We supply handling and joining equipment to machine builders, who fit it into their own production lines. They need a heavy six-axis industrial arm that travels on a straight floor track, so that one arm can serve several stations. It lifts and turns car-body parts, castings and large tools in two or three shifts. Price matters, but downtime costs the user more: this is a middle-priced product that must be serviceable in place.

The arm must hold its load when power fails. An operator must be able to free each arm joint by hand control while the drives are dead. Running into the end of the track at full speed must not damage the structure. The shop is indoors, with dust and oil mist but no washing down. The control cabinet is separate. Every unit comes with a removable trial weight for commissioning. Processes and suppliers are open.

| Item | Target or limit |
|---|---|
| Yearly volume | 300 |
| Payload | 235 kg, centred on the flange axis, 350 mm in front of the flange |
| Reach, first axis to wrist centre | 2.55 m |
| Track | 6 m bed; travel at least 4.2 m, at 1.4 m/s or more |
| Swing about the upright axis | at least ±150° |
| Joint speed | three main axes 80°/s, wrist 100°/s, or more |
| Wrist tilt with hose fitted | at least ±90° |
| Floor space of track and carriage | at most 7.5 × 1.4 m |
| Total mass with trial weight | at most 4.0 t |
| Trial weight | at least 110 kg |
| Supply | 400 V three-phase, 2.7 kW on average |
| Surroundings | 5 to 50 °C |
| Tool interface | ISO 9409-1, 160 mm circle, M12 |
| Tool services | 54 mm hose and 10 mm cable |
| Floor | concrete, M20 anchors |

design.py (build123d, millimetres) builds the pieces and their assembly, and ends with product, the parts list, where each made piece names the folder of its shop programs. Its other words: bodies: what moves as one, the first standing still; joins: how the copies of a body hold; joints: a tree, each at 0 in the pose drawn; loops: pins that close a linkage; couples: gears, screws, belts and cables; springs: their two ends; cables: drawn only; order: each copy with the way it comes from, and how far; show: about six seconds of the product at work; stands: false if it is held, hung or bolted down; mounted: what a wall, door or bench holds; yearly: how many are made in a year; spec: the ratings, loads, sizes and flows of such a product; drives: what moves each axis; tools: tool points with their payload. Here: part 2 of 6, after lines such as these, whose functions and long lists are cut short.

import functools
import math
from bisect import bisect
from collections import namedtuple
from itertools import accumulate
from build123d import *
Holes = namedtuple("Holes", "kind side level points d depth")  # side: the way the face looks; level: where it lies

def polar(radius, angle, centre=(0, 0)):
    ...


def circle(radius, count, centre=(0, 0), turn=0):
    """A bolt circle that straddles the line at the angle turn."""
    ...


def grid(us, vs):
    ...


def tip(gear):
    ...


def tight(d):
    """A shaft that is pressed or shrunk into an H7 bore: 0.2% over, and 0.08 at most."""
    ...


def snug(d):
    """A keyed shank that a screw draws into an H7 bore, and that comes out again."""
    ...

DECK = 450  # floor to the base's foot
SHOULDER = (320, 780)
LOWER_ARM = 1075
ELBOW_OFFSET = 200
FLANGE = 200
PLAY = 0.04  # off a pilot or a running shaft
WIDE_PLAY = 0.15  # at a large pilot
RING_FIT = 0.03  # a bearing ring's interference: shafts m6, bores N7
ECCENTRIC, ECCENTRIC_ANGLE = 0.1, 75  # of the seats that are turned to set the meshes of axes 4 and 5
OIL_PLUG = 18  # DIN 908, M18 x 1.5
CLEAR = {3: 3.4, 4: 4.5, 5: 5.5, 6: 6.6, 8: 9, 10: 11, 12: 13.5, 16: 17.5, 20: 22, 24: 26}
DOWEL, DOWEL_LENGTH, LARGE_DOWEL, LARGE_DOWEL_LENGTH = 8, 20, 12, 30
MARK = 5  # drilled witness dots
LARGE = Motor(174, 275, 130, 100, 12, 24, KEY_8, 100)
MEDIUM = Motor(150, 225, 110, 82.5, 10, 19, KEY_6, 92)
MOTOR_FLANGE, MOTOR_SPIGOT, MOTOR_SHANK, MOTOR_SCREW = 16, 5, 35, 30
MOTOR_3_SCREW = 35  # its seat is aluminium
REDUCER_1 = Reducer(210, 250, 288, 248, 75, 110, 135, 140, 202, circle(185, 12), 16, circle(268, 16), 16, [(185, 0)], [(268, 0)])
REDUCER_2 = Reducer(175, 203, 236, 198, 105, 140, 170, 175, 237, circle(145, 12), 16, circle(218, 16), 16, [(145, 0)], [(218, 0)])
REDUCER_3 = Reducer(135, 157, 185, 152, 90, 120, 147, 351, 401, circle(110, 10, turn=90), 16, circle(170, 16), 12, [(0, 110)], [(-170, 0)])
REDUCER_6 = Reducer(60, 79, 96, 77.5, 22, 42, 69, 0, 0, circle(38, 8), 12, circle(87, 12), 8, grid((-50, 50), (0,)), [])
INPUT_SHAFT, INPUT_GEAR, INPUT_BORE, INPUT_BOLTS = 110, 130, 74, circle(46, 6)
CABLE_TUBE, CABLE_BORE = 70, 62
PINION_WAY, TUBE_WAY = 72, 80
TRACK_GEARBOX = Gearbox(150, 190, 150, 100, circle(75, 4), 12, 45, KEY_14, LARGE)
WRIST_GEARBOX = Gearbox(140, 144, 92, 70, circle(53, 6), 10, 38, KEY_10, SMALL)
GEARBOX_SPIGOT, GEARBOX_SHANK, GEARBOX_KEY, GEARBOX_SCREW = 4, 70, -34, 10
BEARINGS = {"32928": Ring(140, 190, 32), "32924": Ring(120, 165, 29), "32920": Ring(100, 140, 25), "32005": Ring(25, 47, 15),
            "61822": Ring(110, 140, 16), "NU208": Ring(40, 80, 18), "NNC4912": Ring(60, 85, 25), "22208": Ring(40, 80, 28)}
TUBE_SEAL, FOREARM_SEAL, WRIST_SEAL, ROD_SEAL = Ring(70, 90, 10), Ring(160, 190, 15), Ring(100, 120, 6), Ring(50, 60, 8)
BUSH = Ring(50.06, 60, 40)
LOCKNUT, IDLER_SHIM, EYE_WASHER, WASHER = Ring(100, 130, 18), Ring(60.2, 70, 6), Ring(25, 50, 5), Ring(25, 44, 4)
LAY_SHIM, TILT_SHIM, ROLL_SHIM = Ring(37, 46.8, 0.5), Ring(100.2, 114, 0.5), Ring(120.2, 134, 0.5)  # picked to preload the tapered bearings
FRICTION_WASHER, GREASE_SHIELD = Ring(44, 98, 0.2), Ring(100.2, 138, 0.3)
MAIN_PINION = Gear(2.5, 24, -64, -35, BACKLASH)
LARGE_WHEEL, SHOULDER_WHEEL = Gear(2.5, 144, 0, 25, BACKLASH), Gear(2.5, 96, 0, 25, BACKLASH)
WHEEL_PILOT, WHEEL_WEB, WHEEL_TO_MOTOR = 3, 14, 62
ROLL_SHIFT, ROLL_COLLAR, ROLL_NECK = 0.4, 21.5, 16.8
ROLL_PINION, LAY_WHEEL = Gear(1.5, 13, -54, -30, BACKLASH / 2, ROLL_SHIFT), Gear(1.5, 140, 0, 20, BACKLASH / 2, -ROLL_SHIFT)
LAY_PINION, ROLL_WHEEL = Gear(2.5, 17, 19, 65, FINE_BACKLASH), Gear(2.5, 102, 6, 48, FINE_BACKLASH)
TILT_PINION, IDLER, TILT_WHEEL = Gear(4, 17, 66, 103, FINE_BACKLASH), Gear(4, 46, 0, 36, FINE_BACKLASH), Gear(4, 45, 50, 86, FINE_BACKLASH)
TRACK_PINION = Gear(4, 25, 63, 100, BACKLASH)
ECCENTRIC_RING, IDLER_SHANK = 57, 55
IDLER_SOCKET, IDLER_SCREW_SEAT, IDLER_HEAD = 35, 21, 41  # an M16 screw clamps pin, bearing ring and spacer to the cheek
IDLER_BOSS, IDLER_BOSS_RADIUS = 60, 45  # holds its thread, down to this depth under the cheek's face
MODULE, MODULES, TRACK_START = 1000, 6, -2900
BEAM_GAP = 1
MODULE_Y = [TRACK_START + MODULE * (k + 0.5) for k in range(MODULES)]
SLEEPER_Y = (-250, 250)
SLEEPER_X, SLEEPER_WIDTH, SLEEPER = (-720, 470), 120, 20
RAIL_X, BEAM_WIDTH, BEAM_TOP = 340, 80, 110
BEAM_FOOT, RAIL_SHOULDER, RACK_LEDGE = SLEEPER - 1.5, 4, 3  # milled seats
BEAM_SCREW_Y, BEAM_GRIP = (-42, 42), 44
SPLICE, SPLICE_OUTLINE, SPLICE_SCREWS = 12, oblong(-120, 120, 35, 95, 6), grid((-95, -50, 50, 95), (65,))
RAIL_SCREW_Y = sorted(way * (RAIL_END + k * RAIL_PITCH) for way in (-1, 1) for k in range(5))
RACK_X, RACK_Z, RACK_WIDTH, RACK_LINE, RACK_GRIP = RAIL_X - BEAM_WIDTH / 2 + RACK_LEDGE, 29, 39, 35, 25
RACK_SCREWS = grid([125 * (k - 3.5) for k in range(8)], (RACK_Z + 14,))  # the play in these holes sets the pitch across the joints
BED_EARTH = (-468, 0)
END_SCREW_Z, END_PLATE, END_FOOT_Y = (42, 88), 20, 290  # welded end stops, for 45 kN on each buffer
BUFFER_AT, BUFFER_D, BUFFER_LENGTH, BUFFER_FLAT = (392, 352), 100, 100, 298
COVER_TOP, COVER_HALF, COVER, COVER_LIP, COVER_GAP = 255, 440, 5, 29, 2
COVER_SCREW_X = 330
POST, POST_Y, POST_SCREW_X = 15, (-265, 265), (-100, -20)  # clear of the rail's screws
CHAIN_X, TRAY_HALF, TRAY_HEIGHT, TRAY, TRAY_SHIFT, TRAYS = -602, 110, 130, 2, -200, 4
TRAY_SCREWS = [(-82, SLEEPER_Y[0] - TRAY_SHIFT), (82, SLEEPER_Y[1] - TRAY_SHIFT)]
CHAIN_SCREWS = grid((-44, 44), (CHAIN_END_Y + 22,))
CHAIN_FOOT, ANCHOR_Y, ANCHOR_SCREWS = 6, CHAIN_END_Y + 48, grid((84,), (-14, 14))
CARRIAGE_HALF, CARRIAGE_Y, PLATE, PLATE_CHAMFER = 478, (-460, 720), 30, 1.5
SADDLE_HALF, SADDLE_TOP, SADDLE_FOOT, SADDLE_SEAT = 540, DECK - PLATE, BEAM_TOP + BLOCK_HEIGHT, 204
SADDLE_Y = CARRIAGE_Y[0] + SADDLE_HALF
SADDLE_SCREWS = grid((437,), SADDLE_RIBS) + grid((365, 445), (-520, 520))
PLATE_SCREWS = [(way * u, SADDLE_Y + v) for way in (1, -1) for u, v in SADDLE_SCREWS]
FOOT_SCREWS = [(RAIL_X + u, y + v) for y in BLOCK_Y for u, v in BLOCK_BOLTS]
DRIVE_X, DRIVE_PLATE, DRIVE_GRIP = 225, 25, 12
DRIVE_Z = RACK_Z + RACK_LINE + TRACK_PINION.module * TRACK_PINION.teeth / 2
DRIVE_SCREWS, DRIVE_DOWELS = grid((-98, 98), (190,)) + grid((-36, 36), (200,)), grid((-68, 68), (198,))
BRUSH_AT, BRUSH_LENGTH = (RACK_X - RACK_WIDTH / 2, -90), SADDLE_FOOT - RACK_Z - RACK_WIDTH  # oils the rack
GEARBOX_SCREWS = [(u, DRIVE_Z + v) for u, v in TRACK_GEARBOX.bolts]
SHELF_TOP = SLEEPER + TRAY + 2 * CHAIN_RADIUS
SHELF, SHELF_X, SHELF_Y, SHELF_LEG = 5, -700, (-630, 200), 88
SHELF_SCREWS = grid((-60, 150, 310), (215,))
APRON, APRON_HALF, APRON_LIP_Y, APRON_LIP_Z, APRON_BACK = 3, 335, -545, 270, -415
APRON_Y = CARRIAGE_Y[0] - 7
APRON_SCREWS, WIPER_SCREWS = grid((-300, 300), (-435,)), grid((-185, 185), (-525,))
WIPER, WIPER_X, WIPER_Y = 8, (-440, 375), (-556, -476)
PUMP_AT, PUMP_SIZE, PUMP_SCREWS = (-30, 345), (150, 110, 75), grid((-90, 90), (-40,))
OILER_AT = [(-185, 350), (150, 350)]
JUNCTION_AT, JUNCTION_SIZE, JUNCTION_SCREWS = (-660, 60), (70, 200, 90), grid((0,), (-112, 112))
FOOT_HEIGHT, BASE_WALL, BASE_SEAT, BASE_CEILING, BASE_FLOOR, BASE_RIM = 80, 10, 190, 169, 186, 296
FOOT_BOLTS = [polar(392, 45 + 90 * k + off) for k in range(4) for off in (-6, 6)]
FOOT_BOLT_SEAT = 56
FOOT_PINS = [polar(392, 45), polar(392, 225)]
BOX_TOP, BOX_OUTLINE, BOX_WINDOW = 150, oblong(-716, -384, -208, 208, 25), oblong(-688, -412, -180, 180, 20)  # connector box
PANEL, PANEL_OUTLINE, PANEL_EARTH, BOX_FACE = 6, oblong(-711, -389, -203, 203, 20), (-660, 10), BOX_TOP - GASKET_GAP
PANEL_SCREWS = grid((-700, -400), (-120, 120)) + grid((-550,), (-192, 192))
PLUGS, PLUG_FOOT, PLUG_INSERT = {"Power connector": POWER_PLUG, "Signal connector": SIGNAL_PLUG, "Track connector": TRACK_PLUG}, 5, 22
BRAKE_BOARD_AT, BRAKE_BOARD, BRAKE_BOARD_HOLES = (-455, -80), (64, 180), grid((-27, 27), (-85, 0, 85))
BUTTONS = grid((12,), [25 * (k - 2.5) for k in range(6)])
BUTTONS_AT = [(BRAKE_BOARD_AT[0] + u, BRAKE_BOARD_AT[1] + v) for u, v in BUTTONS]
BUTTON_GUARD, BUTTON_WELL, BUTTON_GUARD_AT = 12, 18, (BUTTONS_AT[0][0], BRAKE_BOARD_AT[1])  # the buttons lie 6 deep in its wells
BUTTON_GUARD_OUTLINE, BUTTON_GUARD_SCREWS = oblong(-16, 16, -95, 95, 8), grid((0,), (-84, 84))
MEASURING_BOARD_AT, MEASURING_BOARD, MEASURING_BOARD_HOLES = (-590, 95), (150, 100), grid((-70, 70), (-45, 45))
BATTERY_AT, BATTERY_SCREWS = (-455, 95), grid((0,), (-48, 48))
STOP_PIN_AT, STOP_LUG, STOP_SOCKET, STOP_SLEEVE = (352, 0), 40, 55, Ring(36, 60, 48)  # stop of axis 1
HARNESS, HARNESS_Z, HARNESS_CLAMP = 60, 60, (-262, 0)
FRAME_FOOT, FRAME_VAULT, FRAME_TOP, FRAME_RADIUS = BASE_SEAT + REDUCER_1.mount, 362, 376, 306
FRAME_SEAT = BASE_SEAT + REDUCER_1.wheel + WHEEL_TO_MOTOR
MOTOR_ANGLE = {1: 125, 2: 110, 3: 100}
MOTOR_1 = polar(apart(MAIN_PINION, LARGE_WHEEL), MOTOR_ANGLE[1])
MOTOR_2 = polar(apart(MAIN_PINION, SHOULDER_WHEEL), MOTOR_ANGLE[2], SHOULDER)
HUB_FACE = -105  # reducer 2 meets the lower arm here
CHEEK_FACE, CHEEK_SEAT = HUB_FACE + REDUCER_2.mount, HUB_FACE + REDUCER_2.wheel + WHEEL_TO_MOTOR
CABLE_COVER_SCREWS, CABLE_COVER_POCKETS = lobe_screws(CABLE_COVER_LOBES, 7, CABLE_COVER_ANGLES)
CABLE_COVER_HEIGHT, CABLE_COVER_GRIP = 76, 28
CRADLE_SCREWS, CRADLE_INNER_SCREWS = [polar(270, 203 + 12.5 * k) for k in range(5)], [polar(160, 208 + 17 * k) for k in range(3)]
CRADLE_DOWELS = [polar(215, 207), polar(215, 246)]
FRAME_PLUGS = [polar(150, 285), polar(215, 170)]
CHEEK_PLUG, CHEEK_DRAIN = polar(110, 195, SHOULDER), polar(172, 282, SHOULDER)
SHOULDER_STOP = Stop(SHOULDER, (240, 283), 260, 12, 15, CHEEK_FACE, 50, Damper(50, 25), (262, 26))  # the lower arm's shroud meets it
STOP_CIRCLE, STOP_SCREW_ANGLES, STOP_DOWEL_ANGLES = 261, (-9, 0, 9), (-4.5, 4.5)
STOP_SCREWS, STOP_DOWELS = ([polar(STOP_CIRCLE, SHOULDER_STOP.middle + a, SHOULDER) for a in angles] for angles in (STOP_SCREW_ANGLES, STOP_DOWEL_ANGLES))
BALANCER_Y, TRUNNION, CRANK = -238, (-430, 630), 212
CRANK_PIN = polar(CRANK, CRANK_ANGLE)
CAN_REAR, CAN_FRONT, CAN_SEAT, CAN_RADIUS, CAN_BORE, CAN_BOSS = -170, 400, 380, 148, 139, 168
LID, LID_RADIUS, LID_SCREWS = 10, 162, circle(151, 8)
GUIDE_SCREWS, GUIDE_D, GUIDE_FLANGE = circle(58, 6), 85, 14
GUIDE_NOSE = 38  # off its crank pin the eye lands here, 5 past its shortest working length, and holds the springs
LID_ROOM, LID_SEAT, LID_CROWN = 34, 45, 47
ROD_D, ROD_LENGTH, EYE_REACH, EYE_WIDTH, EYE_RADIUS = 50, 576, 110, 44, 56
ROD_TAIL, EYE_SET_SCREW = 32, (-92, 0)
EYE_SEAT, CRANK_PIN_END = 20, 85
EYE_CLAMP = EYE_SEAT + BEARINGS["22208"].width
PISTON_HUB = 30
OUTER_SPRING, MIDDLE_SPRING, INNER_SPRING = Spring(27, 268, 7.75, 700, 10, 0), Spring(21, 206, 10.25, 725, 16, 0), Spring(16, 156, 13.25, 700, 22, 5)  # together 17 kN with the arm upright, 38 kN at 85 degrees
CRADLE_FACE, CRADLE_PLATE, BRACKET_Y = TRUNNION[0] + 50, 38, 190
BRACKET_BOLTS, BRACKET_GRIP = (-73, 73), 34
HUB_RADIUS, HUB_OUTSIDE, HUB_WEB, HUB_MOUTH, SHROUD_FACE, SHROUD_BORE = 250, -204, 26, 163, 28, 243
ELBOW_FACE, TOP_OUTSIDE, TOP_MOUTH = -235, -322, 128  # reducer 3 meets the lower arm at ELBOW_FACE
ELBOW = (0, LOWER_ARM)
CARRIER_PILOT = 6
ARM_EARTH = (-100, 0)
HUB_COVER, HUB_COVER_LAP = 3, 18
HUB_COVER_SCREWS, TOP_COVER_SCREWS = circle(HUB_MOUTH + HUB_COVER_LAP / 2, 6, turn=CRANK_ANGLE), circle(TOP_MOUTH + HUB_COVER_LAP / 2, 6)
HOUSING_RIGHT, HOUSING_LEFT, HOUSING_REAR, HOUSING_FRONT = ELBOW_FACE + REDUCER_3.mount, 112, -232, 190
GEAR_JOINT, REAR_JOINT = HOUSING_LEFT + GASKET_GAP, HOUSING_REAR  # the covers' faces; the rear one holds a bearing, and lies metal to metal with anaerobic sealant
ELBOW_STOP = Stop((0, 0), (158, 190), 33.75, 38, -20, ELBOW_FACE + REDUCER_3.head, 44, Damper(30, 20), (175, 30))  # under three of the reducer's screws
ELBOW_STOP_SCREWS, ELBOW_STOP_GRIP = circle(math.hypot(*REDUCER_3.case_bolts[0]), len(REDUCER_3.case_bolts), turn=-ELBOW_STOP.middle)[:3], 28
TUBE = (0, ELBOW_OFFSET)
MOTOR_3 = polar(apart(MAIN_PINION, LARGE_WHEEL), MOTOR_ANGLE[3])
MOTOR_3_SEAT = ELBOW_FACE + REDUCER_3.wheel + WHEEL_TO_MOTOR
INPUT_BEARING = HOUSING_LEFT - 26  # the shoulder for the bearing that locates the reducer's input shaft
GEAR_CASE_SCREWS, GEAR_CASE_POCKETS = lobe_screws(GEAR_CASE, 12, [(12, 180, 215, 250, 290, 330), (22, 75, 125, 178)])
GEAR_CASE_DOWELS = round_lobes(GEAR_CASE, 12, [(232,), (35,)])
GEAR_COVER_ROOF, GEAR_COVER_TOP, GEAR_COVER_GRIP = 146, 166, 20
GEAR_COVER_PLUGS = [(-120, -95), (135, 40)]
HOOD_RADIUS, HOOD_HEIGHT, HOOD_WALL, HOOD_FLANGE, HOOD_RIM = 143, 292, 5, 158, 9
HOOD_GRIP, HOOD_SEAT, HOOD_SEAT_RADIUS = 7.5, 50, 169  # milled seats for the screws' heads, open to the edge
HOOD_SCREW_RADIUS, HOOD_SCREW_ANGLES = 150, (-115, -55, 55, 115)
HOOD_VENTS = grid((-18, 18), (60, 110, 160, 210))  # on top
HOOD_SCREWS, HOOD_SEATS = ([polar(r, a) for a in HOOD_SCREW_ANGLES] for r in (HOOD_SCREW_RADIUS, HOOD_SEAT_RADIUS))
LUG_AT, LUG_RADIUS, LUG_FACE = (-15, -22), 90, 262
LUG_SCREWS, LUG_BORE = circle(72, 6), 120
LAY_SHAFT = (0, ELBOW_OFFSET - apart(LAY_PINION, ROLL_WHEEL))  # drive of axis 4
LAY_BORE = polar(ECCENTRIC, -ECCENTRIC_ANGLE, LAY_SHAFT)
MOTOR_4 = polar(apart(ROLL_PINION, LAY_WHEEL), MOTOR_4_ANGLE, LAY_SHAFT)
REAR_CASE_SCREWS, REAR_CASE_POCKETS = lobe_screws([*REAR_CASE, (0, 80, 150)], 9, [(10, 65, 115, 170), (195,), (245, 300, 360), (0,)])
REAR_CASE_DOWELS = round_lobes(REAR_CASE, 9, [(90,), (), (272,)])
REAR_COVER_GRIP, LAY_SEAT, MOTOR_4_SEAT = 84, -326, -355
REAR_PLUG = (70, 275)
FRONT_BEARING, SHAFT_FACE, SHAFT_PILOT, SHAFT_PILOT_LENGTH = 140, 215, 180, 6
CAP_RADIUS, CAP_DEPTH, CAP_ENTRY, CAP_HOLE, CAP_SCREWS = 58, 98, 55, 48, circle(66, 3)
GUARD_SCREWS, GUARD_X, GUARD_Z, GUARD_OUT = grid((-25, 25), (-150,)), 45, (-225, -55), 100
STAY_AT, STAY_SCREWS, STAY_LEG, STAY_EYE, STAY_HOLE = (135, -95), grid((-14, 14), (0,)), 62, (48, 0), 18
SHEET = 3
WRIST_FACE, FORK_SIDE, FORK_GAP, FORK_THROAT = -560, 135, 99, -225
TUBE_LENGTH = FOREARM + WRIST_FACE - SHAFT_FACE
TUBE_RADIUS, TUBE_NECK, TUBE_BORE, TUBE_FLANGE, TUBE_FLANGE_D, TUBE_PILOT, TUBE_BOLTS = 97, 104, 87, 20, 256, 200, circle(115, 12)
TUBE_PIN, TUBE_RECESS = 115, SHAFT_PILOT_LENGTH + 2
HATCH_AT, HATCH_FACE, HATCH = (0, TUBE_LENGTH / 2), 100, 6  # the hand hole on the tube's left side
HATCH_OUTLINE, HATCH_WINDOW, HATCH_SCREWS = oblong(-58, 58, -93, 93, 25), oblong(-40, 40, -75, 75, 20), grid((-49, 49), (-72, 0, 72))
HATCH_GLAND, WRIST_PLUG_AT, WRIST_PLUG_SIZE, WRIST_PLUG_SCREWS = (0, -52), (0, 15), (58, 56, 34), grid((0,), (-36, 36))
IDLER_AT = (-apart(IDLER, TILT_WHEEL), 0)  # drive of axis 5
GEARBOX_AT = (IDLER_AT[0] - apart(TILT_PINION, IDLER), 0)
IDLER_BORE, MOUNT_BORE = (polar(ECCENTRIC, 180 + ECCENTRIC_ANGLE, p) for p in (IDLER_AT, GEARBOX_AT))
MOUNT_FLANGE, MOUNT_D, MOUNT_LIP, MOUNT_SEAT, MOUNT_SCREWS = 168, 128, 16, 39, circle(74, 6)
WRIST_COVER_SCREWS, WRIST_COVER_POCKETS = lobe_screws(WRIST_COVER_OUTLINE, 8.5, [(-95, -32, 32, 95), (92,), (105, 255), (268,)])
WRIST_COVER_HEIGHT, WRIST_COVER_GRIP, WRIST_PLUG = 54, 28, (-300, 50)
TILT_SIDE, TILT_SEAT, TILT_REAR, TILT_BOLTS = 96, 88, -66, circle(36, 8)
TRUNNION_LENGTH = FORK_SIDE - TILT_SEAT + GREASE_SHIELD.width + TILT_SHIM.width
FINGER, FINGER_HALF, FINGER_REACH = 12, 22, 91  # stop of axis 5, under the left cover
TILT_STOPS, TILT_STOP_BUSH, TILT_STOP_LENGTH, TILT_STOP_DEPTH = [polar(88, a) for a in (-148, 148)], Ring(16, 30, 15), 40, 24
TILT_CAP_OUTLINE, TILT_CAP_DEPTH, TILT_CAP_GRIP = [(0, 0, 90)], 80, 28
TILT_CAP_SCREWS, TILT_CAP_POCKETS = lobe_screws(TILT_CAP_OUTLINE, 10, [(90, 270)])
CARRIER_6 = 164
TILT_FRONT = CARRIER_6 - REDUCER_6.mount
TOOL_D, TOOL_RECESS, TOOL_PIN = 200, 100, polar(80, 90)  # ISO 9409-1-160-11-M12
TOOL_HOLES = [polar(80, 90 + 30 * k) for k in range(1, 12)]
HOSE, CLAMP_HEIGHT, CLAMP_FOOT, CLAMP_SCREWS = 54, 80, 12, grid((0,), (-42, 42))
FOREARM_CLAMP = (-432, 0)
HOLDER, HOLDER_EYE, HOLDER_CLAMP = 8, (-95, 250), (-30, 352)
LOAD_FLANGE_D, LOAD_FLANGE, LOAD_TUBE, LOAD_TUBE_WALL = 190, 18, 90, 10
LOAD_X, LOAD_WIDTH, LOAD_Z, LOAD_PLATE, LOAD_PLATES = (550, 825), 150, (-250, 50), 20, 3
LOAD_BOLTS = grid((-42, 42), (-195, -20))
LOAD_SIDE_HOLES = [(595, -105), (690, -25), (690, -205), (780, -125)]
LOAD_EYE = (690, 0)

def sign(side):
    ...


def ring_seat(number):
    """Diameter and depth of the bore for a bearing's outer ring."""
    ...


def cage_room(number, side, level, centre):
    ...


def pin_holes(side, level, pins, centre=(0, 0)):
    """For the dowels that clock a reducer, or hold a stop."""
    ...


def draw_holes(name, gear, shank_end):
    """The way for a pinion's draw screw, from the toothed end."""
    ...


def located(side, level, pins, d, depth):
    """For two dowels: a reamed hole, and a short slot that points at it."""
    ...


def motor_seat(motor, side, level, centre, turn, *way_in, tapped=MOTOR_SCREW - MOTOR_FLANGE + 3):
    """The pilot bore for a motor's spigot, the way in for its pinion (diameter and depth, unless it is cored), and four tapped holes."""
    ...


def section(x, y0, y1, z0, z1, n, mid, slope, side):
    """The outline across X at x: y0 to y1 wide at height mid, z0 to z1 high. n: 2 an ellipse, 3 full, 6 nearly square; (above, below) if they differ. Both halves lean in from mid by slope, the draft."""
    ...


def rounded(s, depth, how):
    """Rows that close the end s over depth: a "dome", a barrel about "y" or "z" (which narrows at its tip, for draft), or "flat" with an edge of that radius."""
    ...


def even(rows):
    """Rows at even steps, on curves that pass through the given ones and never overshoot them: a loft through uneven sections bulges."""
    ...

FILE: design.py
def laid(rows, wall, start, end, past):
    rows = [(*r[:5], r[5] if len(r) > 5 else 2.5, r[6] if len(r) > 6 else (r[3] + r[4]) / 2) for r in rows]
    if wall:
        slope = lambda k, i: (rows[min(k + 1, len(rows) - 1)][i] - rows[max(k - 1, 0)][i]) / (rows[min(k + 1, len(rows) - 1)][0] - rows[max(k - 1, 0)][0])
        rows = [(r[0], *(r[i] + wall * math.hypot(1, slope(k, i)) * (1 if i % 2 else -1) for i in range(1, 5)), *r[5:]) for k, r in enumerate(rows)]
    for way, how in ((1, start), (-1, end)):
        first, rest = (rows[0], rows[1:]) if way > 0 else (rows[-1], rows[-2::-1])
        first = (first[0] + way * (wall if how else -past * bool(wall)), *first[1:])
        rows = ((rounded(first, way * max(how[0] - wall, 1), how[1]) if how else [first]) + rest)[::way]
    return even(rows)


def body(rows, wall=0.0, start=None, end=None, side=0, past=1.0, draft=1.5, at=Plane.XY):
    """A smooth solid along X through rows (x, y0, y1, z0, z1, n, mid); n and mid may be left off; mid = z0 (a flat bottom) is for solid bodies with square or dome ends only.
    start, end: (depth, "dome", "y", "z" or "flat") closes that end inside the first or last x, round or with an edge radius, and the next row lies further in than depth; None cuts it square and leaves it open.
    With wall: the room inside, which runs past an open end. side: 1 or -1 gives only what lies above or below mid; a room then reaches 1 past it, so that a half shell is the one less the other. at: where X, Y and Z lie."""
    rows = [(*r[:6], r[6] - side * bool(wall)) for r in laid(rows, wall, start, end, past)]
    near = [(rows[max(k - 1, 0)], rows[min(k + 1, len(rows) - 1)]) for k in range(len(rows))]
    steep = [min(math.hypot(1, max(abs(b[1] - a[1]), abs(b[2] - a[2])) / (b[0] - a[0])), 4) for a, b in near]
    return Solid.make_loft([at * section(*r, math.tan(math.radians(draft)) * s, side) for r, s in zip(rows, steep)])


# ---- Holes and seats of each piece, in its own coordinates
O = [(0, 0)]
BEAM_SCREWS = [(0, y + v) for y in SLEEPER_Y for v in BEAM_SCREW_Y]
POST_SCREWS = grid(POST_SCREW_X, [post - y for post, y in zip(POST_Y, SLEEPER_Y)])  # a sleeper serves at either end of a module
HOLES = {
    "Bed beam": [Holes("tapped", "+Z", BEAM_TOP, grid((0,), RAIL_SCREW_Y), 12, 22), Holes("tapped", "-X", RACK_X - RAIL_X, RACK_SCREWS, 10, 18),
                 Holes("sunk", "+Z", BEAM_TOP, BEAM_SCREWS, 26, BEAM_TOP - BEAM_FOOT - BEAM_GRIP), Holes("drilled", "-Z", BEAM_FOOT, BEAM_SCREWS, CLEAR[16], BEAM_GRIP),
                 Holes("tapped", "+X", BEAM_WIDTH / 2, [(u - math.copysign(MODULE / 2, u), v) for u, v in SPLICE_SCREWS], 12, 20),
                 *(Holes("tapped", side, sign(side) * (MODULE - BEAM_GAP) / 2, grid((0,), END_SCREW_Z), 16, 28) for side in ("+Y", "-Y"))],
    "Sleeper": [Holes("cut", "+Z", SLEEPER, grid((-430, 430), (-28,)), 22, SLEEPER),  # for M20 floor anchors
                Holes("tapped through", "+Z", SLEEPER, grid((-430, 430), (28,)), 20, SLEEPER),
                Holes("tapped through", "+Z", BEAM_FOOT, grid((-RAIL_X, RAIL_X), BEAM_SCREW_Y), 16, BEAM_FOOT), Holes("drilled", "-Z", 0, POST_SCREWS, CLEAR[8], SLEEPER),
                Holes("tapped through", "+Z", SLEEPER, [(CHAIN_X + u, 0) for u, v in TRAY_SCREWS], 8, SLEEPER), Holes("tapped", "+Z", SLEEPER, [BED_EARTH], 6, 9)],
    "Cover post": [Holes("tapped", "+Z", COVER_TOP - COVER, grid((-COVER_SCREW_X, COVER_SCREW_X), (0,)), 8, 14), Holes("tapped", "-Z", SLEEPER, grid(POST_SCREW_X, (0,)), 8, 18)],
    "Splice plate": [Holes("cut", "+X", SPLICE, SPLICE_SCREWS, 14, SPLICE)],
    "Track cover": [Holes("cut", "+Z", COVER_TOP, grid((-COVER_SCREW_X, COVER_SCREW_X), POST_Y), 9, COVER)],
    "Chain tray": [Holes("cut", "+Z", TRAY, TRAY_SCREWS, 10, TRAY), Holes("cut", "+Z", TRAY, [(way * u, ANCHOR_Y + v - MODULE_Y[2] - TRAY_SHIFT) for way in (1, -1) for u, v in ANCHOR_SCREWS], 9, TRAY)],
    "End plate": [Holes("cut", "+Y", END_PLATE, grid((-RAIL_X, RAIL_X), END_SCREW_Z), 18, END_PLATE)],
    "Strike pad": [Holes("tapped through", "-Y", 0, O, 12, END_PLATE)],
    "Saddle": [Holes("tapped", "+Z", SADDLE_TOP, SADDLE_SCREWS, 16, 24), Holes("sunk", "+Z", SADDLE_SEAT + 14, FOOT_SCREWS, 20, 14),
               Holes("drilled", "+Z", SADDLE_SEAT, FOOT_SCREWS, CLEAR[12], SADDLE_SEAT - SADDLE_FOOT), Holes("tapped", "-X", DRIVE_X, DRIVE_SCREWS, 12, 23),
               Holes("reamed blind", "-X", DRIVE_X, DRIVE_DOWELS, 12, 15), Holes("tapped", "+X", CARRIAGE_HALF, SHELF_SCREWS, 8, 14), Holes("tapped", "-Z", SADDLE_FOOT, [BRUSH_AT], 8, 14),
               *(Holes("tapped", side, sign(side) * SADDLE_HALF, [BUFFER_AT], 12, 23) for side in ("+Y", "-Y"))],
    "Carriage plate": [Holes("tapped through", "+Z", DECK, [(v, -u) for u, v in FOOT_BOLTS], 24, PLATE), Holes("reamed through", "+Z", DECK, [(v, -u) for u, v in FOOT_PINS], 12, PLATE),
                       Holes("drilled", "+Z", DECK, PLATE_SCREWS, CLEAR[16], PLATE),
                       Holes("tapped", "+Z", DECK, APRON_SCREWS, 8, 16), Holes("cut", "+Z", DECK, O, 440, PLATE)],
    "Drive plate": [Holes("bored", "-X", DRIVE_X - DRIVE_PLATE, [(0, DRIVE_Z)], TRACK_GEARBOX.spigot, DRIVE_PLATE),
                    Holes("drilled", "-X", DRIVE_X - DRIVE_PLATE, DRIVE_SCREWS + GEARBOX_SCREWS, CLEAR[12], DRIVE_PLATE), Holes("sunk", "+X", DRIVE_X, GEARBOX_SCREWS, 20, DRIVE_PLATE - DRIVE_GRIP),
                    *located("+X", DRIVE_X, DRIVE_DOWELS, 12, 16)],
    "Chain shelf": [Holes("cut", "+X", -CARRIAGE_HALF, [(SADDLE_Y - u, v) for u, v in SHELF_SCREWS], 9, SHELF),
                    Holes("cut", "+Z", SHELF_TOP, [(CHAIN_X + u, v) for u, v in CHAIN_SCREWS] + [(JUNCTION_AT[0] + u, JUNCTION_AT[1] + v) for u, v in JUNCTION_SCREWS], 9, SHELF)],
    "Apron": [Holes("cut", "+Z", DECK + APRON, APRON_SCREWS, 9, APRON), Holes("cut", "+Z", APRON_LIP_Z + APRON, WIPER_SCREWS, 7, APRON),
              Holes("cut", "-Y", APRON_Y, [(PUMP_AT[0] + u, PUMP_AT[1] + v) for u, v in PUMP_SCREWS] + OILER_AT, 9, APRON)],
    "Wiper strip": [Holes("tapped through", "+Z", APRON_LIP_Z, WIPER_SCREWS, 6, WIPER)],
    "Base": [Holes("bored", "+Z", BASE_SEAT + 7, O, 2 * REDUCER_1.carrier, 7), Holes("drilled", "+Z", BASE_SEAT, REDUCER_1.carrier_bolts, CLEAR[16], 30),
             Holes("sunk", "-Z", 158, REDUCER_1.carrier_bolts, 28, BASE_SEAT - HUB_WEB - 158), Holes("sunk", "+Z", FOOT_BOLT_SEAT + 2, FOOT_BOLTS, 48, 2),
             Holes("drilled", "+Z", FOOT_BOLT_SEAT, FOOT_BOLTS, CLEAR[24], FOOT_BOLT_SEAT), *located("-Z", 0, FOOT_PINS, 12, 16),
             Holes("tapped through", "+Z", BASE_FLOOR, [(HARNESS_CLAMP[0] + u, v) for u, v in CLAMP_SCREWS], 8, BASE_FLOOR - BASE_CEILING),
             pin_holes("+Z", BASE_SEAT, REDUCER_1.carrier_pins), Holes("tapped", "+Z", BOX_FACE, PANEL_SCREWS, 6, 13), Holes("drilled", "+Z", BASE_FLOOR, circle(270, 6), 8.5, 18)],  # the last are drains
    "Connector plate": [Holes("cut", "+Z", BOX_TOP + PANEL, PANEL_SCREWS, 7, PANEL), Holes("tapped through", "+Z", BOX_TOP + PANEL, [PANEL_EARTH], 6, PANEL),
                        Holes("cut", "+Z", BOX_TOP + PANEL, BUTTONS_AT, 12.6, PANEL),
                        Holes("tapped through", "+Z", BOX_TOP + PANEL, [(BUTTON_GUARD_AT[0] + u, BUTTON_GUARD_AT[1] + v) for u, v in BUTTON_GUARD_SCREWS], 6, PANEL),
                        *(Holes("tapped through", "+Z", BOX_TOP + PANEL, [(plug.at[0] + u, plug.at[1] + v) for u, v in plug.screws], plug.screw, PANEL) for plug in PLUGS.values()),
                        Holes("tapped through", "+Z", BOX_TOP + PANEL, [(BATTERY_AT[0] + u, BATTERY_AT[1] + v) for u, v in BATTERY_SCREWS], 4, PANEL),
                        Holes("tapped through", "+Z", BOX_TOP + PANEL, [(x + u, y + v) for (x, y), holes in ((BRAKE_BOARD_AT, BRAKE_BOARD_HOLES), (MEASURING_BOARD_AT, MEASURING_BOARD_HOLES)) for u, v in holes], 3, PANEL)],
    "Button guard": [Holes("drilled", "+Z", BUTTON_GUARD, [(0, v) for u, v in BUTTONS], BUTTON_WELL, BUTTON_GUARD), Holes("drilled", "+Z", BUTTON_GUARD, BUTTON_GUARD_SCREWS, CLEAR[6], BUTTON_GUARD)],
    "Frame": [Holes("bored", "-Z", FRAME_FOOT, O, 2 * REDUCER_1.spigot, 27), Holes("tapped", "-Z", FRAME_FOOT, REDUCER_1.case_bolts, 16, 28),
              pin_holes("-Z", FRAME_FOOT, REDUCER_1.case_pins), pin_holes("-Y", CHEEK_FACE, REDUCER_2.case_pins, SHOULDER), pin_holes("-Y", CHEEK_FACE, STOP_DOWELS),
              Holes("bored", "-Z", FRAME_FOOT, [STOP_PIN_AT], STOP_SLEEVE.bore, STOP_SOCKET + 1), *motor_seat(LARGE, "+Z", FRAME_SEAT, MOTOR_1, MOTOR_ANGLE[1]),
              Holes("bored", "-Z", FRAME_VAULT, O, TUBE_SEAL.outside, TUBE_SEAL.width),
              Holes("tapped", "+Z", FRAME_SEAT, CRADLE_SCREWS, 16, 28), Holes("tapped", "+Z", FRAME_SEAT, CRADLE_INNER_SCREWS, 12, 17),
              Holes("reamed", "+Z", FRAME_SEAT, CRADLE_DOWELS, DOWEL, DOWEL_LENGTH / 2), Holes("tapped through", "+Z", FRAME_SEAT, FRAME_PLUGS, OIL_PLUG, FRAME_SEAT - FRAME_VAULT),
              Holes("bored", "-Y", CHEEK_FACE, [SHOULDER], 2 * REDUCER_2.spigot, 32), Holes("tapped", "-Y", CHEEK_FACE, [(SHOULDER[0] + u, SHOULDER[1] + v) for u, v in REDUCER_2.case_bolts], 16, 28),
              Holes("tapped", "-Y", CHEEK_FACE, STOP_SCREWS, 16, 33), *motor_seat(LARGE, "+Y", CHEEK_SEAT, MOTOR_2, MOTOR_ANGLE[2]),
              Holes("bored", "+Y", CHEEK_SEAT, [SHOULDER], TUBE_SEAL.outside, TUBE_SEAL.width),
              Holes("tapped", "+Y", CHEEK_SEAT, CABLE_COVER_SCREWS, 6, 14), Holes("tapped through", "+Y", CHEEK_SEAT, [CHEEK_PLUG, CHEEK_DRAIN], OIL_PLUG, 44)],
    "Stop block": [Holes("drilled", "-Z", 0, [polar(STOP_CIRCLE, a) for a in STOP_SCREW_ANGLES], CLEAR[16], SHOULDER_STOP.thickness),
                   *located("-Z", 0, [polar(STOP_CIRCLE, a) for a in STOP_DOWEL_ANGLES], LARGE_DOWEL, 17)],
    "Elbow stop block": [Holes("drilled", "-Z", 0, ELBOW_STOP_SCREWS, CLEAR[12], ELBOW_STOP_GRIP), Holes("sunk", "+Z", ELBOW_STOP.thickness, ELBOW_STOP_SCREWS, 19, ELBOW_STOP.thickness - ELBOW_STOP_GRIP)],
    "Cable cover": [Holes("milled", "+Y", CHEEK_SEAT + CABLE_COVER_HEIGHT, CABLE_COVER_POCKETS, 22, CABLE_COVER_HEIGHT - CABLE_COVER_GRIP),
                    Holes("drilled", "-Y", CHEEK_SEAT, CABLE_COVER_SCREWS, CLEAR[6], CABLE_COVER_GRIP)],
    "Lower arm": [hole for centre, face, outside, reducer, screws in (((0, 0), HUB_FACE, HUB_OUTSIDE, REDUCER_2, HUB_COVER_SCREWS), (ELBOW, ELBOW_FACE, TOP_OUTSIDE, REDUCER_3, TOP_COVER_SCREWS))
                  for bolts in [[(u, centre[1] + v) for u, v in reducer.carrier_bolts]]
                  for hole in (Holes("bored", "+Y", face + CARRIER_PILOT, [centre], 2 * reducer.carrier, CARRIER_PILOT), Holes("drilled", "+Y", face, bolts, CLEAR[16], HUB_WEB + 2),
                               Holes("sunk", "-Y", face - HUB_WEB - 3, bolts, 28, 3), Holes("tapped", "-Y", outside, [(u, centre[1] + v) for u, v in screws], 6, 11),
                               pin_holes("+Y", face, [(u, -v) for u, v in reducer.carrier_pins], centre), Holes("drilled", "+Y", face - 3, circle(70, 4, centre), 8.5, HUB_WEB))]  # the last take the harness ties
    + [Holes("bored", "-Y", HUB_OUTSIDE, [CRANK_PIN], 50, 62), Holes("tapped", "-Y", HUB_FACE - HUB_WEB - 2, [ARM_EARTH], 6, 9)],
    "Shoulder hub cover": [Holes("cut", "+Z", HUB_COVER, circle(HUB_MOUTH + HUB_COVER_LAP / 2, 6), 7, HUB_COVER)],
    "Elbow hub cover": [Holes("cut", "+Z", HUB_COVER, TOP_COVER_SCREWS, 7, HUB_COVER)],
    "Elbow housing": [Holes("bored", "-Y", HOUSING_RIGHT, O, 2 * REDUCER_3.spigot, 29), Holes("tapped", "-Y", HOUSING_RIGHT, REDUCER_3.case_bolts, 12, 23),
                      Holes("bored", "+Y", HOUSING_LEFT, O, ring_seat("61822")[0], HOUSING_LEFT - INPUT_BEARING), Holes("tapped", "+Y", HOUSING_LEFT, GEAR_CASE_SCREWS, 8, 17),
                      Holes("reamed", "+Y", HOUSING_LEFT, GEAR_CASE_DOWELS, DOWEL, DOWEL_LENGTH / 2), Holes("drilled", "+Y", HOUSING_LEFT - 2, circle(120, 4), 8.5, 12),  # oil passages
                      Holes("bored", "+X", HOUSING_FRONT, [TUBE], ring_seat("32928")[0], HOUSING_FRONT - FRONT_BEARING), pin_holes("-Y", HOUSING_RIGHT, REDUCER_3.case_pins),
                      cage_room("32928", "+X", FRONT_BEARING, TUBE), cage_room("32924", "-X", HOUSING_REAR + BEARINGS["32924"].width, TUBE),
                      Holes("tapped", "+X", LUG_FACE, [(LUG_AT[0] + u, LUG_AT[1] + v) for u, v in LUG_SCREWS], 6, 12),
                      Holes("bored", "-X", HOUSING_REAR, [TUBE], *ring_seat("32924")), Holes("bored", "-X", HOUSING_REAR, [LAY_BORE], ECCENTRIC_RING, BEARINGS["32005"].width),
                      Holes("milled", "-X", HOUSING_REAR, [LAY_SHAFT], 40, 18), Holes("tapped", "-X", HOUSING_REAR, REAR_CASE_SCREWS, 8, 21),
                      Holes("reamed", "-X", HOUSING_REAR, REAR_CASE_DOWELS, DOWEL, DOWEL_LENGTH / 2)],
    "Elbow gear cover": [Holes("milled", "+Y", MOTOR_3_SEAT, GEAR_CASE_POCKETS, 25, MOTOR_3_SEAT - HOUSING_LEFT - GEAR_COVER_GRIP), Holes("drilled", "-Y", GEAR_JOINT, GEAR_CASE_SCREWS, CLEAR[8], GEAR_COVER_GRIP),
                         *located("-Y", GEAR_JOINT, GEAR_CASE_DOWELS, DOWEL, 12), *motor_seat(LARGE, "+Y", MOTOR_3_SEAT, MOTOR_3, MOTOR_ANGLE[3], PINION_WAY, MOTOR_3_SEAT - GEAR_COVER_ROOF + 2, tapped=MOTOR_3_SCREW - MOTOR_FLANGE + 1),
                         Holes("bored", "+Y", GEAR_COVER_TOP, O, TUBE_SEAL.outside, TUBE_SEAL.width), Holes("milled", "+Y", GEAR_COVER_TOP, O, INPUT_BORE, GEAR_COVER_TOP - GEAR_COVER_ROOF + 2),
                         Holes("tapped through", "+Y", GEAR_COVER_TOP, GEAR_COVER_PLUGS, OIL_PLUG, GEAR_COVER_TOP - GEAR_COVER_ROOF),
                         Holes("tapped", "+Y", MOTOR_3_SEAT, [polar(HOOD_SCREW_RADIUS, MOTOR_ANGLE[3] + a, MOTOR_3) for a in HOOD_SCREW_ANGLES], 6, 14.5),
                         Holes("tapped", "+Y", GEAR_COVER_TOP, GUARD_SCREWS + [(STAY_AT[0] + u, STAY_AT[1] + v) for u, v in STAY_SCREWS], 6, 11)],
    "Motor hood": [Holes("drilled", "-Z", 0, HOOD_SCREWS, CLEAR[6], HOOD_GRIP), Holes("drilled", "+X", HOOD_RADIUS, HOOD_VENTS, 25, 16)],
    "Rear gear cover": [Holes("milled", "-X", MOTOR_4_SEAT, REAR_CASE_POCKETS, 25, HOUSING_REAR - REAR_COVER_GRIP - MOTOR_4_SEAT), Holes("drilled", "+X", REAR_JOINT, REAR_CASE_SCREWS, CLEAR[8], REAR_COVER_GRIP),
                        *located("+X", REAR_JOINT, REAR_CASE_DOWELS, DOWEL, 12), Holes("bored", "+X", LAY_SEAT, [LAY_BORE], ECCENTRIC_RING, BEARINGS["32005"].width + LAY_SHIM.width),
                        Holes("milled", "+X", LAY_SEAT, [LAY_SHAFT], 40, 17), *motor_seat(MEDIUM, "-X", MOTOR_4_SEAT, MOTOR_4, 0, 40, LAY_SEAT - MOTOR_4_SEAT + 2),
                        Holes("bored", "-X", MOTOR_4_SEAT, [TUBE], TUBE_SEAL.outside, TUBE_SEAL.width), Holes("milled", "-X", MOTOR_4_SEAT, [TUBE], INPUT_BORE, LAY_SEAT - MOTOR_4_SEAT + 2),
                        Holes("tapped", "-X", MOTOR_4_SEAT, [(u, ELBOW_OFFSET + v) for u, v in CAP_SCREWS], 6, 12), Holes("tapped through", "-X", MOTOR_4_SEAT, [REAR_PLUG], OIL_PLUG, LAY_SEAT - MOTOR_4_SEAT)],
    "Inspection cover": [Holes("cut", "+Z", HUB_COVER, LUG_SCREWS, 7, HUB_COVER)],
    "Harness guard": [Holes("cut", "+Y", GEAR_COVER_TOP + SHEET, GUARD_SCREWS, 7, SHEET)],
    "Cable stay": [Holes("cut", "+Y", SHEET, STAY_SCREWS, 7, SHEET), Holes("cut", "+X", STAY_LEG + SHEET / 2, [STAY_EYE], STAY_HOLE, SHEET)],
    "Tube shaft": [Holes("tapped through", "+Z", SHAFT_FACE, TUBE_BOLTS, 12, 22), Holes("reamed blind", "+Z", SHAFT_FACE, [(TUBE_PIN, 0)], DOWEL, DOWEL_LENGTH / 2)],
    "Forearm tube": [Holes("drilled", "-Z", 0, TUBE_BOLTS, CLEAR[12], TUBE_FLANGE), Holes("drilled", "+Z", TUBE_LENGTH, TUBE_BOLTS, CLEAR[12], TUBE_FLANGE),
                     *(Holes("reamed blind", side, level, [(0, TUBE_PIN)], DOWEL, 12) for side, level in (("-Z", 0), ("+Z", TUBE_LENGTH))),
                     Holes("tapped", "+Y", HATCH_FACE, [(u, HATCH_AT[1] + v) for u, v in HATCH_SCREWS], 6, 12)],
    "Forearm cover": [Holes("cut", "+Z", HATCH, HATCH_SCREWS, 7, HATCH), Holes("tapped through", "+Z", HATCH, [HATCH_GLAND], OIL_PLUG, HATCH),
                      Holes("tapped through", "+Z", HATCH, [(WRIST_PLUG_AT[0] + u, WRIST_PLUG_AT[1] + v) for u, v in WRIST_PLUG_SCREWS], 4, HATCH)],
    "Wrist fork": [Holes("bored", "-X", WRIST_FACE, O, TUBE_PILOT, 8), Holes("tapped", "-X", WRIST_FACE, TUBE_BOLTS, 12, 23),
                   Holes("reamed", "-X", WRIST_FACE, [(TUBE_PIN, 0)], DOWEL, DOWEL_LENGTH / 2), Holes("reamed", "+Y", FORK_SIDE, TILT_STOPS, TILT_STOP_BUSH.bore, TILT_STOP_DEPTH),
                   *(hole for side in ("-Y", "+Y") for level in [sign(side) * FORK_SIDE] for hole in (
                       Holes("bored", side, level, O, *ring_seat("32920")), cage_room("32920", side, level - sign(side) * BEARINGS["32920"].width, (0, 0)),
                       Holes("bored", side, sign(side) * (FORK_GAP + WRIST_SEAL.width), O, WRIST_SEAL.outside, WRIST_SEAL.width + 1), Holes("tapped", side, level, WRIST_COVER_SCREWS, 6, 14))),
                   Holes("bored", "-Y", -FORK_SIDE, [IDLER_BORE], IDLER_SHANK, IDLER_SOCKET), Holes("tapped through", "-Y", IDLER_SOCKET - FORK_SIDE, [IDLER_AT], 16, IDLER_BOSS - IDLER_SOCKET),
                   Holes("milled", "-Y", -FORK_SIDE, [GEARBOX_AT], MOUNT_FLANGE + 1, MOUNT_LIP),
                   Holes("bored", "-Y", MOUNT_LIP - FORK_SIDE, [MOUNT_BORE], MOUNT_D, 22), Holes("tapped through", "-Y", MOUNT_LIP - FORK_SIDE, [(GEARBOX_AT[0] + u, v) for u, v in MOUNT_SCREWS], 8, 20),
                   Holes("tapped through", "+Y", FORK_SIDE, [(FOREARM_CLAMP[0] + u, v) for u, v in CLAMP_SCREWS], 8, 17)],
    "Wrist cover": [Holes("milled", "+Z", WRIST_COVER_HEIGHT, WRIST_COVER_POCKETS, 21, WRIST_COVER_HEIGHT - WRIST_COVER_GRIP), Holes("drilled", "-Z", 0, WRIST_COVER_SCREWS, CLEAR[6], WRIST_COVER_GRIP),
                    Holes("tapped through", "+Z", WRIST_COVER_HEIGHT, [WRIST_PLUG], OIL_PLUG, 12)],
    "Idler pin": [Holes("sunk", "+Z", IDLER_HEAD, O, 26, IDLER_HEAD - IDLER_SCREW_SEAT), Holes("drilled", "+Z", IDLER_SCREW_SEAT, O, CLEAR[16], IDLER_SCREW_SEAT + IDLER_SOCKET)],
    "Gearbox mount": [Holes("sunk", "+Z", 63, WRIST_GEARBOX.bolts, 17.5, 39), Holes("drilled", "+Z", 24, WRIST_GEARBOX.bolts, CLEAR[10], 24),
                      Holes("sunk", "+Z", 63, MOUNT_SCREWS, 15, 8), Holes("drilled", "+Z", 55, MOUNT_SCREWS, CLEAR[8], 8)],
    "Tilt housing": [Holes("bored", "+X", TILT_FRONT, O, 2 * REDUCER_6.spigot, 32), Holes("tapped", "+X", TILT_FRONT, REDUCER_6.case_bolts, 8, 17), Holes("tapped", "-X", TILT_REAR, TILT_CAP_SCREWS, 6, 14),
                     Holes("milled", "+Y", TILT_SEAT, O, 44, 23),
                     *(hole for side in ("-Y", "+Y") for hole in (Holes("bored", side, sign(side) * TILT_SIDE, O, 100 + WIDE_PLAY, TILT_SIDE - TILT_SEAT),
                                                                  Holes("tapped through", side, sign(side) * TILT_SEAT, TILT_BOLTS, 12, 23)))],
    "Tilt cap": [Holes("milled", "+Z", TILT_CAP_DEPTH, TILT_CAP_POCKETS, 22, TILT_CAP_DEPTH - TILT_CAP_GRIP), Holes("drilled", "-Z", 0, TILT_CAP_SCREWS, CLEAR[6], TILT_CAP_GRIP)],
    "Tilt wheel": [Holes("drilled", "+Z", 60, TILT_BOLTS, CLEAR[12], 60)],
    "Cable trunnion": [Holes("drilled", "+Z", TRUNNION_LENGTH, TILT_BOLTS, CLEAR[12], TRUNNION_LENGTH)],
    "Stop finger": [Holes("cut", "+Z", FINGER, O, 44, FINGER), Holes("drilled", "+Z", FINGER, TILT_BOLTS, CLEAR[12], FINGER)],
    "Main pinion": draw_holes("Main pinion", MAIN_PINION, MOTOR_SHANK),
    "Roll pinion": draw_holes("Roll pinion", ROLL_PINION, MOTOR_SHANK),
    "Track pinion": draw_holes("Track pinion", TRACK_PINION, -GEARBOX_SHANK),
    "Tilt pinion": draw_holes("Tilt pinion", TILT_PINION, -GEARBOX_SHANK),
    "Large wheel": [Holes("drilled", "+Z", WHEEL_WEB, INPUT_BOLTS, CLEAR[8], WHEEL_WEB - WHEEL_PILOT)],

    "Tool flange": [Holes("sunk", "+Z", FLANGE - 8, REDUCER_6.carrier_bolts, 20, 12), Holes("drilled", "+Z", FLANGE - 20, REDUCER_6.carrier_bolts, CLEAR[12], 16),
                    Holes("tapped", "+Z", FLANGE, TOOL_HOLES, 12, 27), Holes("reamed", "+Z", FLANGE, [TOOL_PIN], 12, 12),
                    Holes("reamed blind", "-Z", CARRIER_6, REDUCER_6.carrier_pins, LARGE_DOWEL, LARGE_DOWEL_LENGTH / 2)],
    "Hose holder": [Holes("cut", "+Z", HOLDER, O, TOOL_RECESS + 0.5, HOLDER), Holes("cut", "+Z", HOLDER, TOOL_HOLES[::2] + [TOOL_PIN], 14, HOLDER), Holes("cut", "+Z", HOLDER, [HOLDER_EYE], 150, HOLDER),
                    Holes("tapped through", "+Z", HOLDER, [(HOLDER_CLAMP[0] + u, HOLDER_CLAMP[1] + v) for u, v in CLAMP_SCREWS], 8, HOLDER)],
    "Load flange": [Holes("drilled", "+Z", LOAD_FLANGE, TOOL_HOLES[::2], CLEAR[12], LOAD_FLANGE), Holes("drilled", "+Z", LOAD_FLANGE, [TOOL_PIN], 12.2, LOAD_FLANGE)],
    "Load block": [Holes("tapped", "+X", LOAD_X[1], LOAD_BOLTS, 16, 24), Holes("tapped", "+Z", LOAD_Z[1], [LOAD_EYE], 16, 30),
                   *(Holes("blind", side, sign(side) * LOAD_WIDTH / 2, LOAD_SIDE_HOLES, 18, 30) for side in ("+Y", "-Y"))],
    "Load plate": [Holes("cut", "+X", LOAD_PLATE, LOAD_BOLTS, 18, LOAD_PLATE)],
    "Balancer cradle": [Holes("sunk", "+Z", FRAME_SEAT + CRADLE_PLATE + 1, CRADLE_SCREWS + CRADLE_INNER_SCREWS, 28, 3), Holes("drilled", "-Z", FRAME_SEAT, CRADLE_SCREWS, CLEAR[16], CRADLE_PLATE),
                        Holes("drilled", "-Z", FRAME_SEAT, CRADLE_INNER_SCREWS, CLEAR[12], CRADLE_PLATE), *located("-Z", FRAME_SEAT, CRADLE_DOWELS, DOWEL, CRADLE_PLATE + 1),
                        Holes("tapped", "-X", CRADLE_FACE, grid((BALANCER_Y - BRACKET_Y, BALANCER_Y + BRACKET_Y), [TRUNNION[1] + v for v in BRACKET_BOLTS]), 16, 29)],
    "Trunnion bracket": [Holes("bored", "+Z", BUSH.width / 2, O, BUSH.outside, BUSH.width), Holes("drilled", "+X", 50, grid(BRACKET_BOLTS, (0,)), CLEAR[16], BRACKET_GRIP + 4)],
    "Balancer housing": [Holes("bored", "+Z", CAN_FRONT, O, GUIDE_D, CAN_FRONT - CAN_SEAT + 1), Holes("tapped", "+Z", CAN_FRONT, GUIDE_SCREWS, 8, 13),
                         Holes("tapped", "-Z", CAN_REAR, LID_SCREWS, 8, 18), *(Holes("bored", side, sign(side) * CAN_BOSS, O, 50, 34) for side in ("+Y", "-Y"))],
    "Balancer lid": [Holes("sunk", "+Z", LID + 3, LID_SCREWS, 16, 3), Holes("drilled", "+Z", LID, LID_SCREWS, CLEAR[8], LID),
                     Holes("sunk", "+Z", LID_CROWN, O, 28, LID_CROWN - LID_SEAT), Holes("tapped through", "+Z", LID_SEAT, O, OIL_PLUG, LID_SEAT - LID_ROOM)],  # for the screw that jacks the rod out
    "Rod guide": [Holes("drilled", "+Z", GUIDE_FLANGE, GUIDE_SCREWS, CLEAR[8], GUIDE_FLANGE)],
    "Rod eye": [Holes("bored", "+Z", EYE_WIDTH / 2, O, ring_seat("22208")[0], (EYE_WIDTH + BEARINGS["22208"].width) / 2), Holes("milled", "+Z", EYE_WIDTH / 2, O, 70, EYE_WIDTH),
                Holes("tapped", "-X", -EYE_REACH, O, 24, 34), Holes("tapped through", "+Z", EYE_WIDTH / 2, [EYE_SET_SCREW], 8, 12)],
}
HOLES["Shoulder wheel"], HOLES["Short sleeper"], HOLES["End foot"] = HOLES["Large wheel"], HOLES["Sleeper"][:4], HOLES["Sleeper"][:2]


def marks(*places, d=MARK):
    return [Holes("blind", side, level, [point], d, 0.4 * d) for side, level, point in places]


# At the calibration pose two dots face each other across each axis, and the turn counts are set; the track's is set with a gauge block between saddle and strike pad.
# On an eccentric seat a dot tells the high side
MARKS = {
    "Base": marks(("+Y", 311, (0, 284))),
    "Frame": marks(("+Y", 306, (0, 309)), ("+X", 571.5, (45, SHOULDER[1] + 60))),
    "Lower arm": marks(("+X", 260, (15, 60)), ("+Y", -162, (0, LOWER_ARM - 210))),
    "Elbow housing": marks(("-Z", -187, (0, -105)), ("+Z", ELBOW_OFFSET + 134, (175, 0))),
    "Tube shaft": marks(("+Y", TUBE_FLANGE_D / 2, (0, SHAFT_FACE - 14))),
    "Wrist fork": marks(("+Z", 123.5, (0, 108))),
    "Tilt housing": marks(("+Z", 62, (0, 82)), ("+Z", 96, (TILT_FRONT - 8, 0))),
    "Tool flange": marks(("+Y", TOOL_D / 2, (0, CARRIER_6 + 2))),
    "Idler pin": marks(("+Z", IDLER_HEAD, polar(28, ECCENTRIC_ANGLE))),
    "Gearbox mount": marks(("+Z", 63, polar(78, ECCENTRIC_ANGLE))),
    "Eccentric ring": marks(("+Z", BEARINGS["32005"].width, polar(26, ECCENTRIC_ANGLE)), ("-Z", 0, polar(26, ECCENTRIC_ANGLE)), d=2),
}


# ---- Turned pieces: the outside, and the bore if there is one, each as [z, (diameter, to z), ...]
def pinion_steps(gear, motor, collar):
    return [gear.start, (tip(gear), gear.end), (collar, -MOTOR_SPIGOT), (snug(motor.bore), MOTOR_SHANK)], None


def wheel_steps(gear):
    return [0, (tip(gear), gear.end)], [0, (INPUT_SHAFT + PLAY, WHEEL_PILOT), (INPUT_BORE, WHEEL_WEB), (tip(gear) - 45, gear.end)]


ECCENTRICS = {"Idler pin": tight(IDLER_SHANK), "Eccentric ring": ECCENTRIC_RING + RING_FIT, "Gearbox mount": MOUNT_D - PLAY}  # the first step is finished off centre, to this size
TURNED = {
    "Main pinion": pinion_steps(MAIN_PINION, LARGE, 36),
    "Roll pinion": pinion_steps(ROLL_PINION, MEDIUM, ROLL_COLLAR),
    "Large wheel": wheel_steps(LARGE_WHEEL),
    "Shoulder wheel": wheel_steps(SHOULDER_WHEEL),
    "Track pinion": ([-GEARBOX_SHANK, (snug(TRACK_GEARBOX.bore), GEARBOX_SPIGOT + 1), (56, TRACK_PINION.start), (tip(TRACK_PINION), TRACK_PINION.end)], None),
    "Tilt pinion": ([-GEARBOX_SHANK, (snug(WRIST_GEARBOX.bore), GEARBOX_SPIGOT + 2), (39, MOUNT_SEAT - 1), (40 + RING_FIT / 2, MOUNT_SEAT + BEARINGS["NU208"].width), (50, TILT_PINION.start), (tip(TILT_PINION), TILT_PINION.end)], None),
    "Lay shaft": ([0, (25 + RING_FIT / 2, 15), (31, LAY_PINION.start), (tip(LAY_PINION), LAY_PINION.end), (35, 86), (tight(30), 109), (25 + RING_FIT / 2, 124)], None),
    "Lay wheel": ([0, (tip(LAY_WHEEL), LAY_WHEEL.end)], [0, (30, LAY_WHEEL.end)]),
    "Roll wheel": ([0, (134, ROLL_WHEEL.start), (tip(ROLL_WHEEL), ROLL_WHEEL.end)], [0, (110, ROLL_WHEEL.end)]),
    "Idler": ([0, (tip(IDLER), IDLER.end)], [0, (78, 3), (85 - RING_FIT, IDLER.end)]),
    "Eccentric ring": ([0, (ECCENTRIC_RING + 0.5, BEARINGS["32005"].width)], [0, ring_seat("32005")]),
    "Idler pin": ([1 - IDLER_SOCKET, (IDLER_SHANK + 0.5, 1), (60 + RING_FIT, IDLER_SHIM.width + BEARINGS["NNC4912"].width), (70, IDLER_HEAD)], None),
    "Tilt wheel": ([FRICTION_WASHER.width, (100 + RING_FIT, 47), (114, TILT_WHEEL.start), (tip(TILT_WHEEL), TILT_WHEEL.end)], [FRICTION_WASHER.width, (40, 60), (145, TILT_WHEEL.end)]),
    "Cable trunnion": ([0, (100 + RING_FIT, TRUNNION_LENGTH)], [0, (44, TRUNNION_LENGTH)]),
    "Gearbox mount": ([0, (MOUNT_D + 0.5, 63 - MOUNT_LIP), (MOUNT_FLANGE, 63)], [0, (WRIST_GEARBOX.spigot, MOUNT_SEAT), (80 - 2 * RING_FIT, 63)]),  # still tight when warm
    "Tool flange": ([CARRIER_6 - CARRIER_PILOT, (TOOL_D, FLANGE)], [CARRIER_6 - CARRIER_PILOT, (2 * REDUCER_6.carrier, CARRIER_6), (40, FLANGE - 8), (TOOL_RECESS, FLANGE)]),
    "Load flange": ([-HOLDER - 6, (TOOL_RECESS - PLAY, 0), (LOAD_FLANGE_D, LOAD_FLANGE)], [-HOLDER - 6, (40, LOAD_FLANGE)]),
    "Tube shaft": ([MOTOR_4_SEAT - 4, (CABLE_TUBE, -300), (LOCKNUT.bore, -283), (97, -279), (tight(110), HOUSING_REAR - ROLL_SHIM.width), (120 + RING_FIT / 2, -200), (124, FRONT_BEARING - 4), (140 + RING_FIT, 172), (FOREARM_SEAL.bore, 193), (TUBE_FLANGE_D, SHAFT_FACE),
                    (SHAFT_PILOT - WIDE_PLAY, SHAFT_FACE + SHAFT_PILOT_LENGTH)], None),
    "Stop pin": ([5 - STOP_SOCKET, (tight(STOP_SLEEVE.bore), STOP_SLEEVE.width), (48, STOP_SLEEVE.width + 8)], None),
    "Crank pin": ([-60, (tight(50), 0), (56, 5), (50, EYE_SEAT), (40 + RING_FIT / 2, EYE_CLAMP - 0.5), (19.6, EYE_CLAMP + 4.5), (24, CRANK_PIN_END)], None),
    "Trunnion pin": ([-26, (tight(50), 0), (66, 1.8), (50, 44)], None),
    "Piston rod": ([-ROD_LENGTH - PISTON_HUB - ROD_TAIL, (24, -ROD_LENGTH), (ROD_D, 0), (19.6, 5), (24, 30)], None),
    "Piston": ([0, (270, OUTER_SPRING.seat), (210, MIDDLE_SPRING.seat), (160, INNER_SPRING.seat), (120, PISTON_HUB)], [0, (24.2, PISTON_HUB)]),
    "Rod guide": ([-86, (GUIDE_D - WIDE_PLAY, 0), (140, GUIDE_FLANGE), (90, GUIDE_NOSE)], [-86, (54, GUIDE_NOSE - ROD_SEAL.width - 2 * BUSH.width), (BUSH.outside, GUIDE_NOSE)]),
}
FILLETS = {"Tube shaft": (1.6, [z for d, z in TURNED["Tube shaft"][0][-5:-2]])}  # radius, and the shoulders that carry the forearm's moment
NECKS = {"Roll pinion": [(ROLL_COLLAR / 2, -14), (ROLL_NECK / 2, -26), (ROLL_NECK / 2, ROLL_PINION.end), (ROLL_COLLAR / 2, ROLL_PINION.end)]}  # the hob runs out here
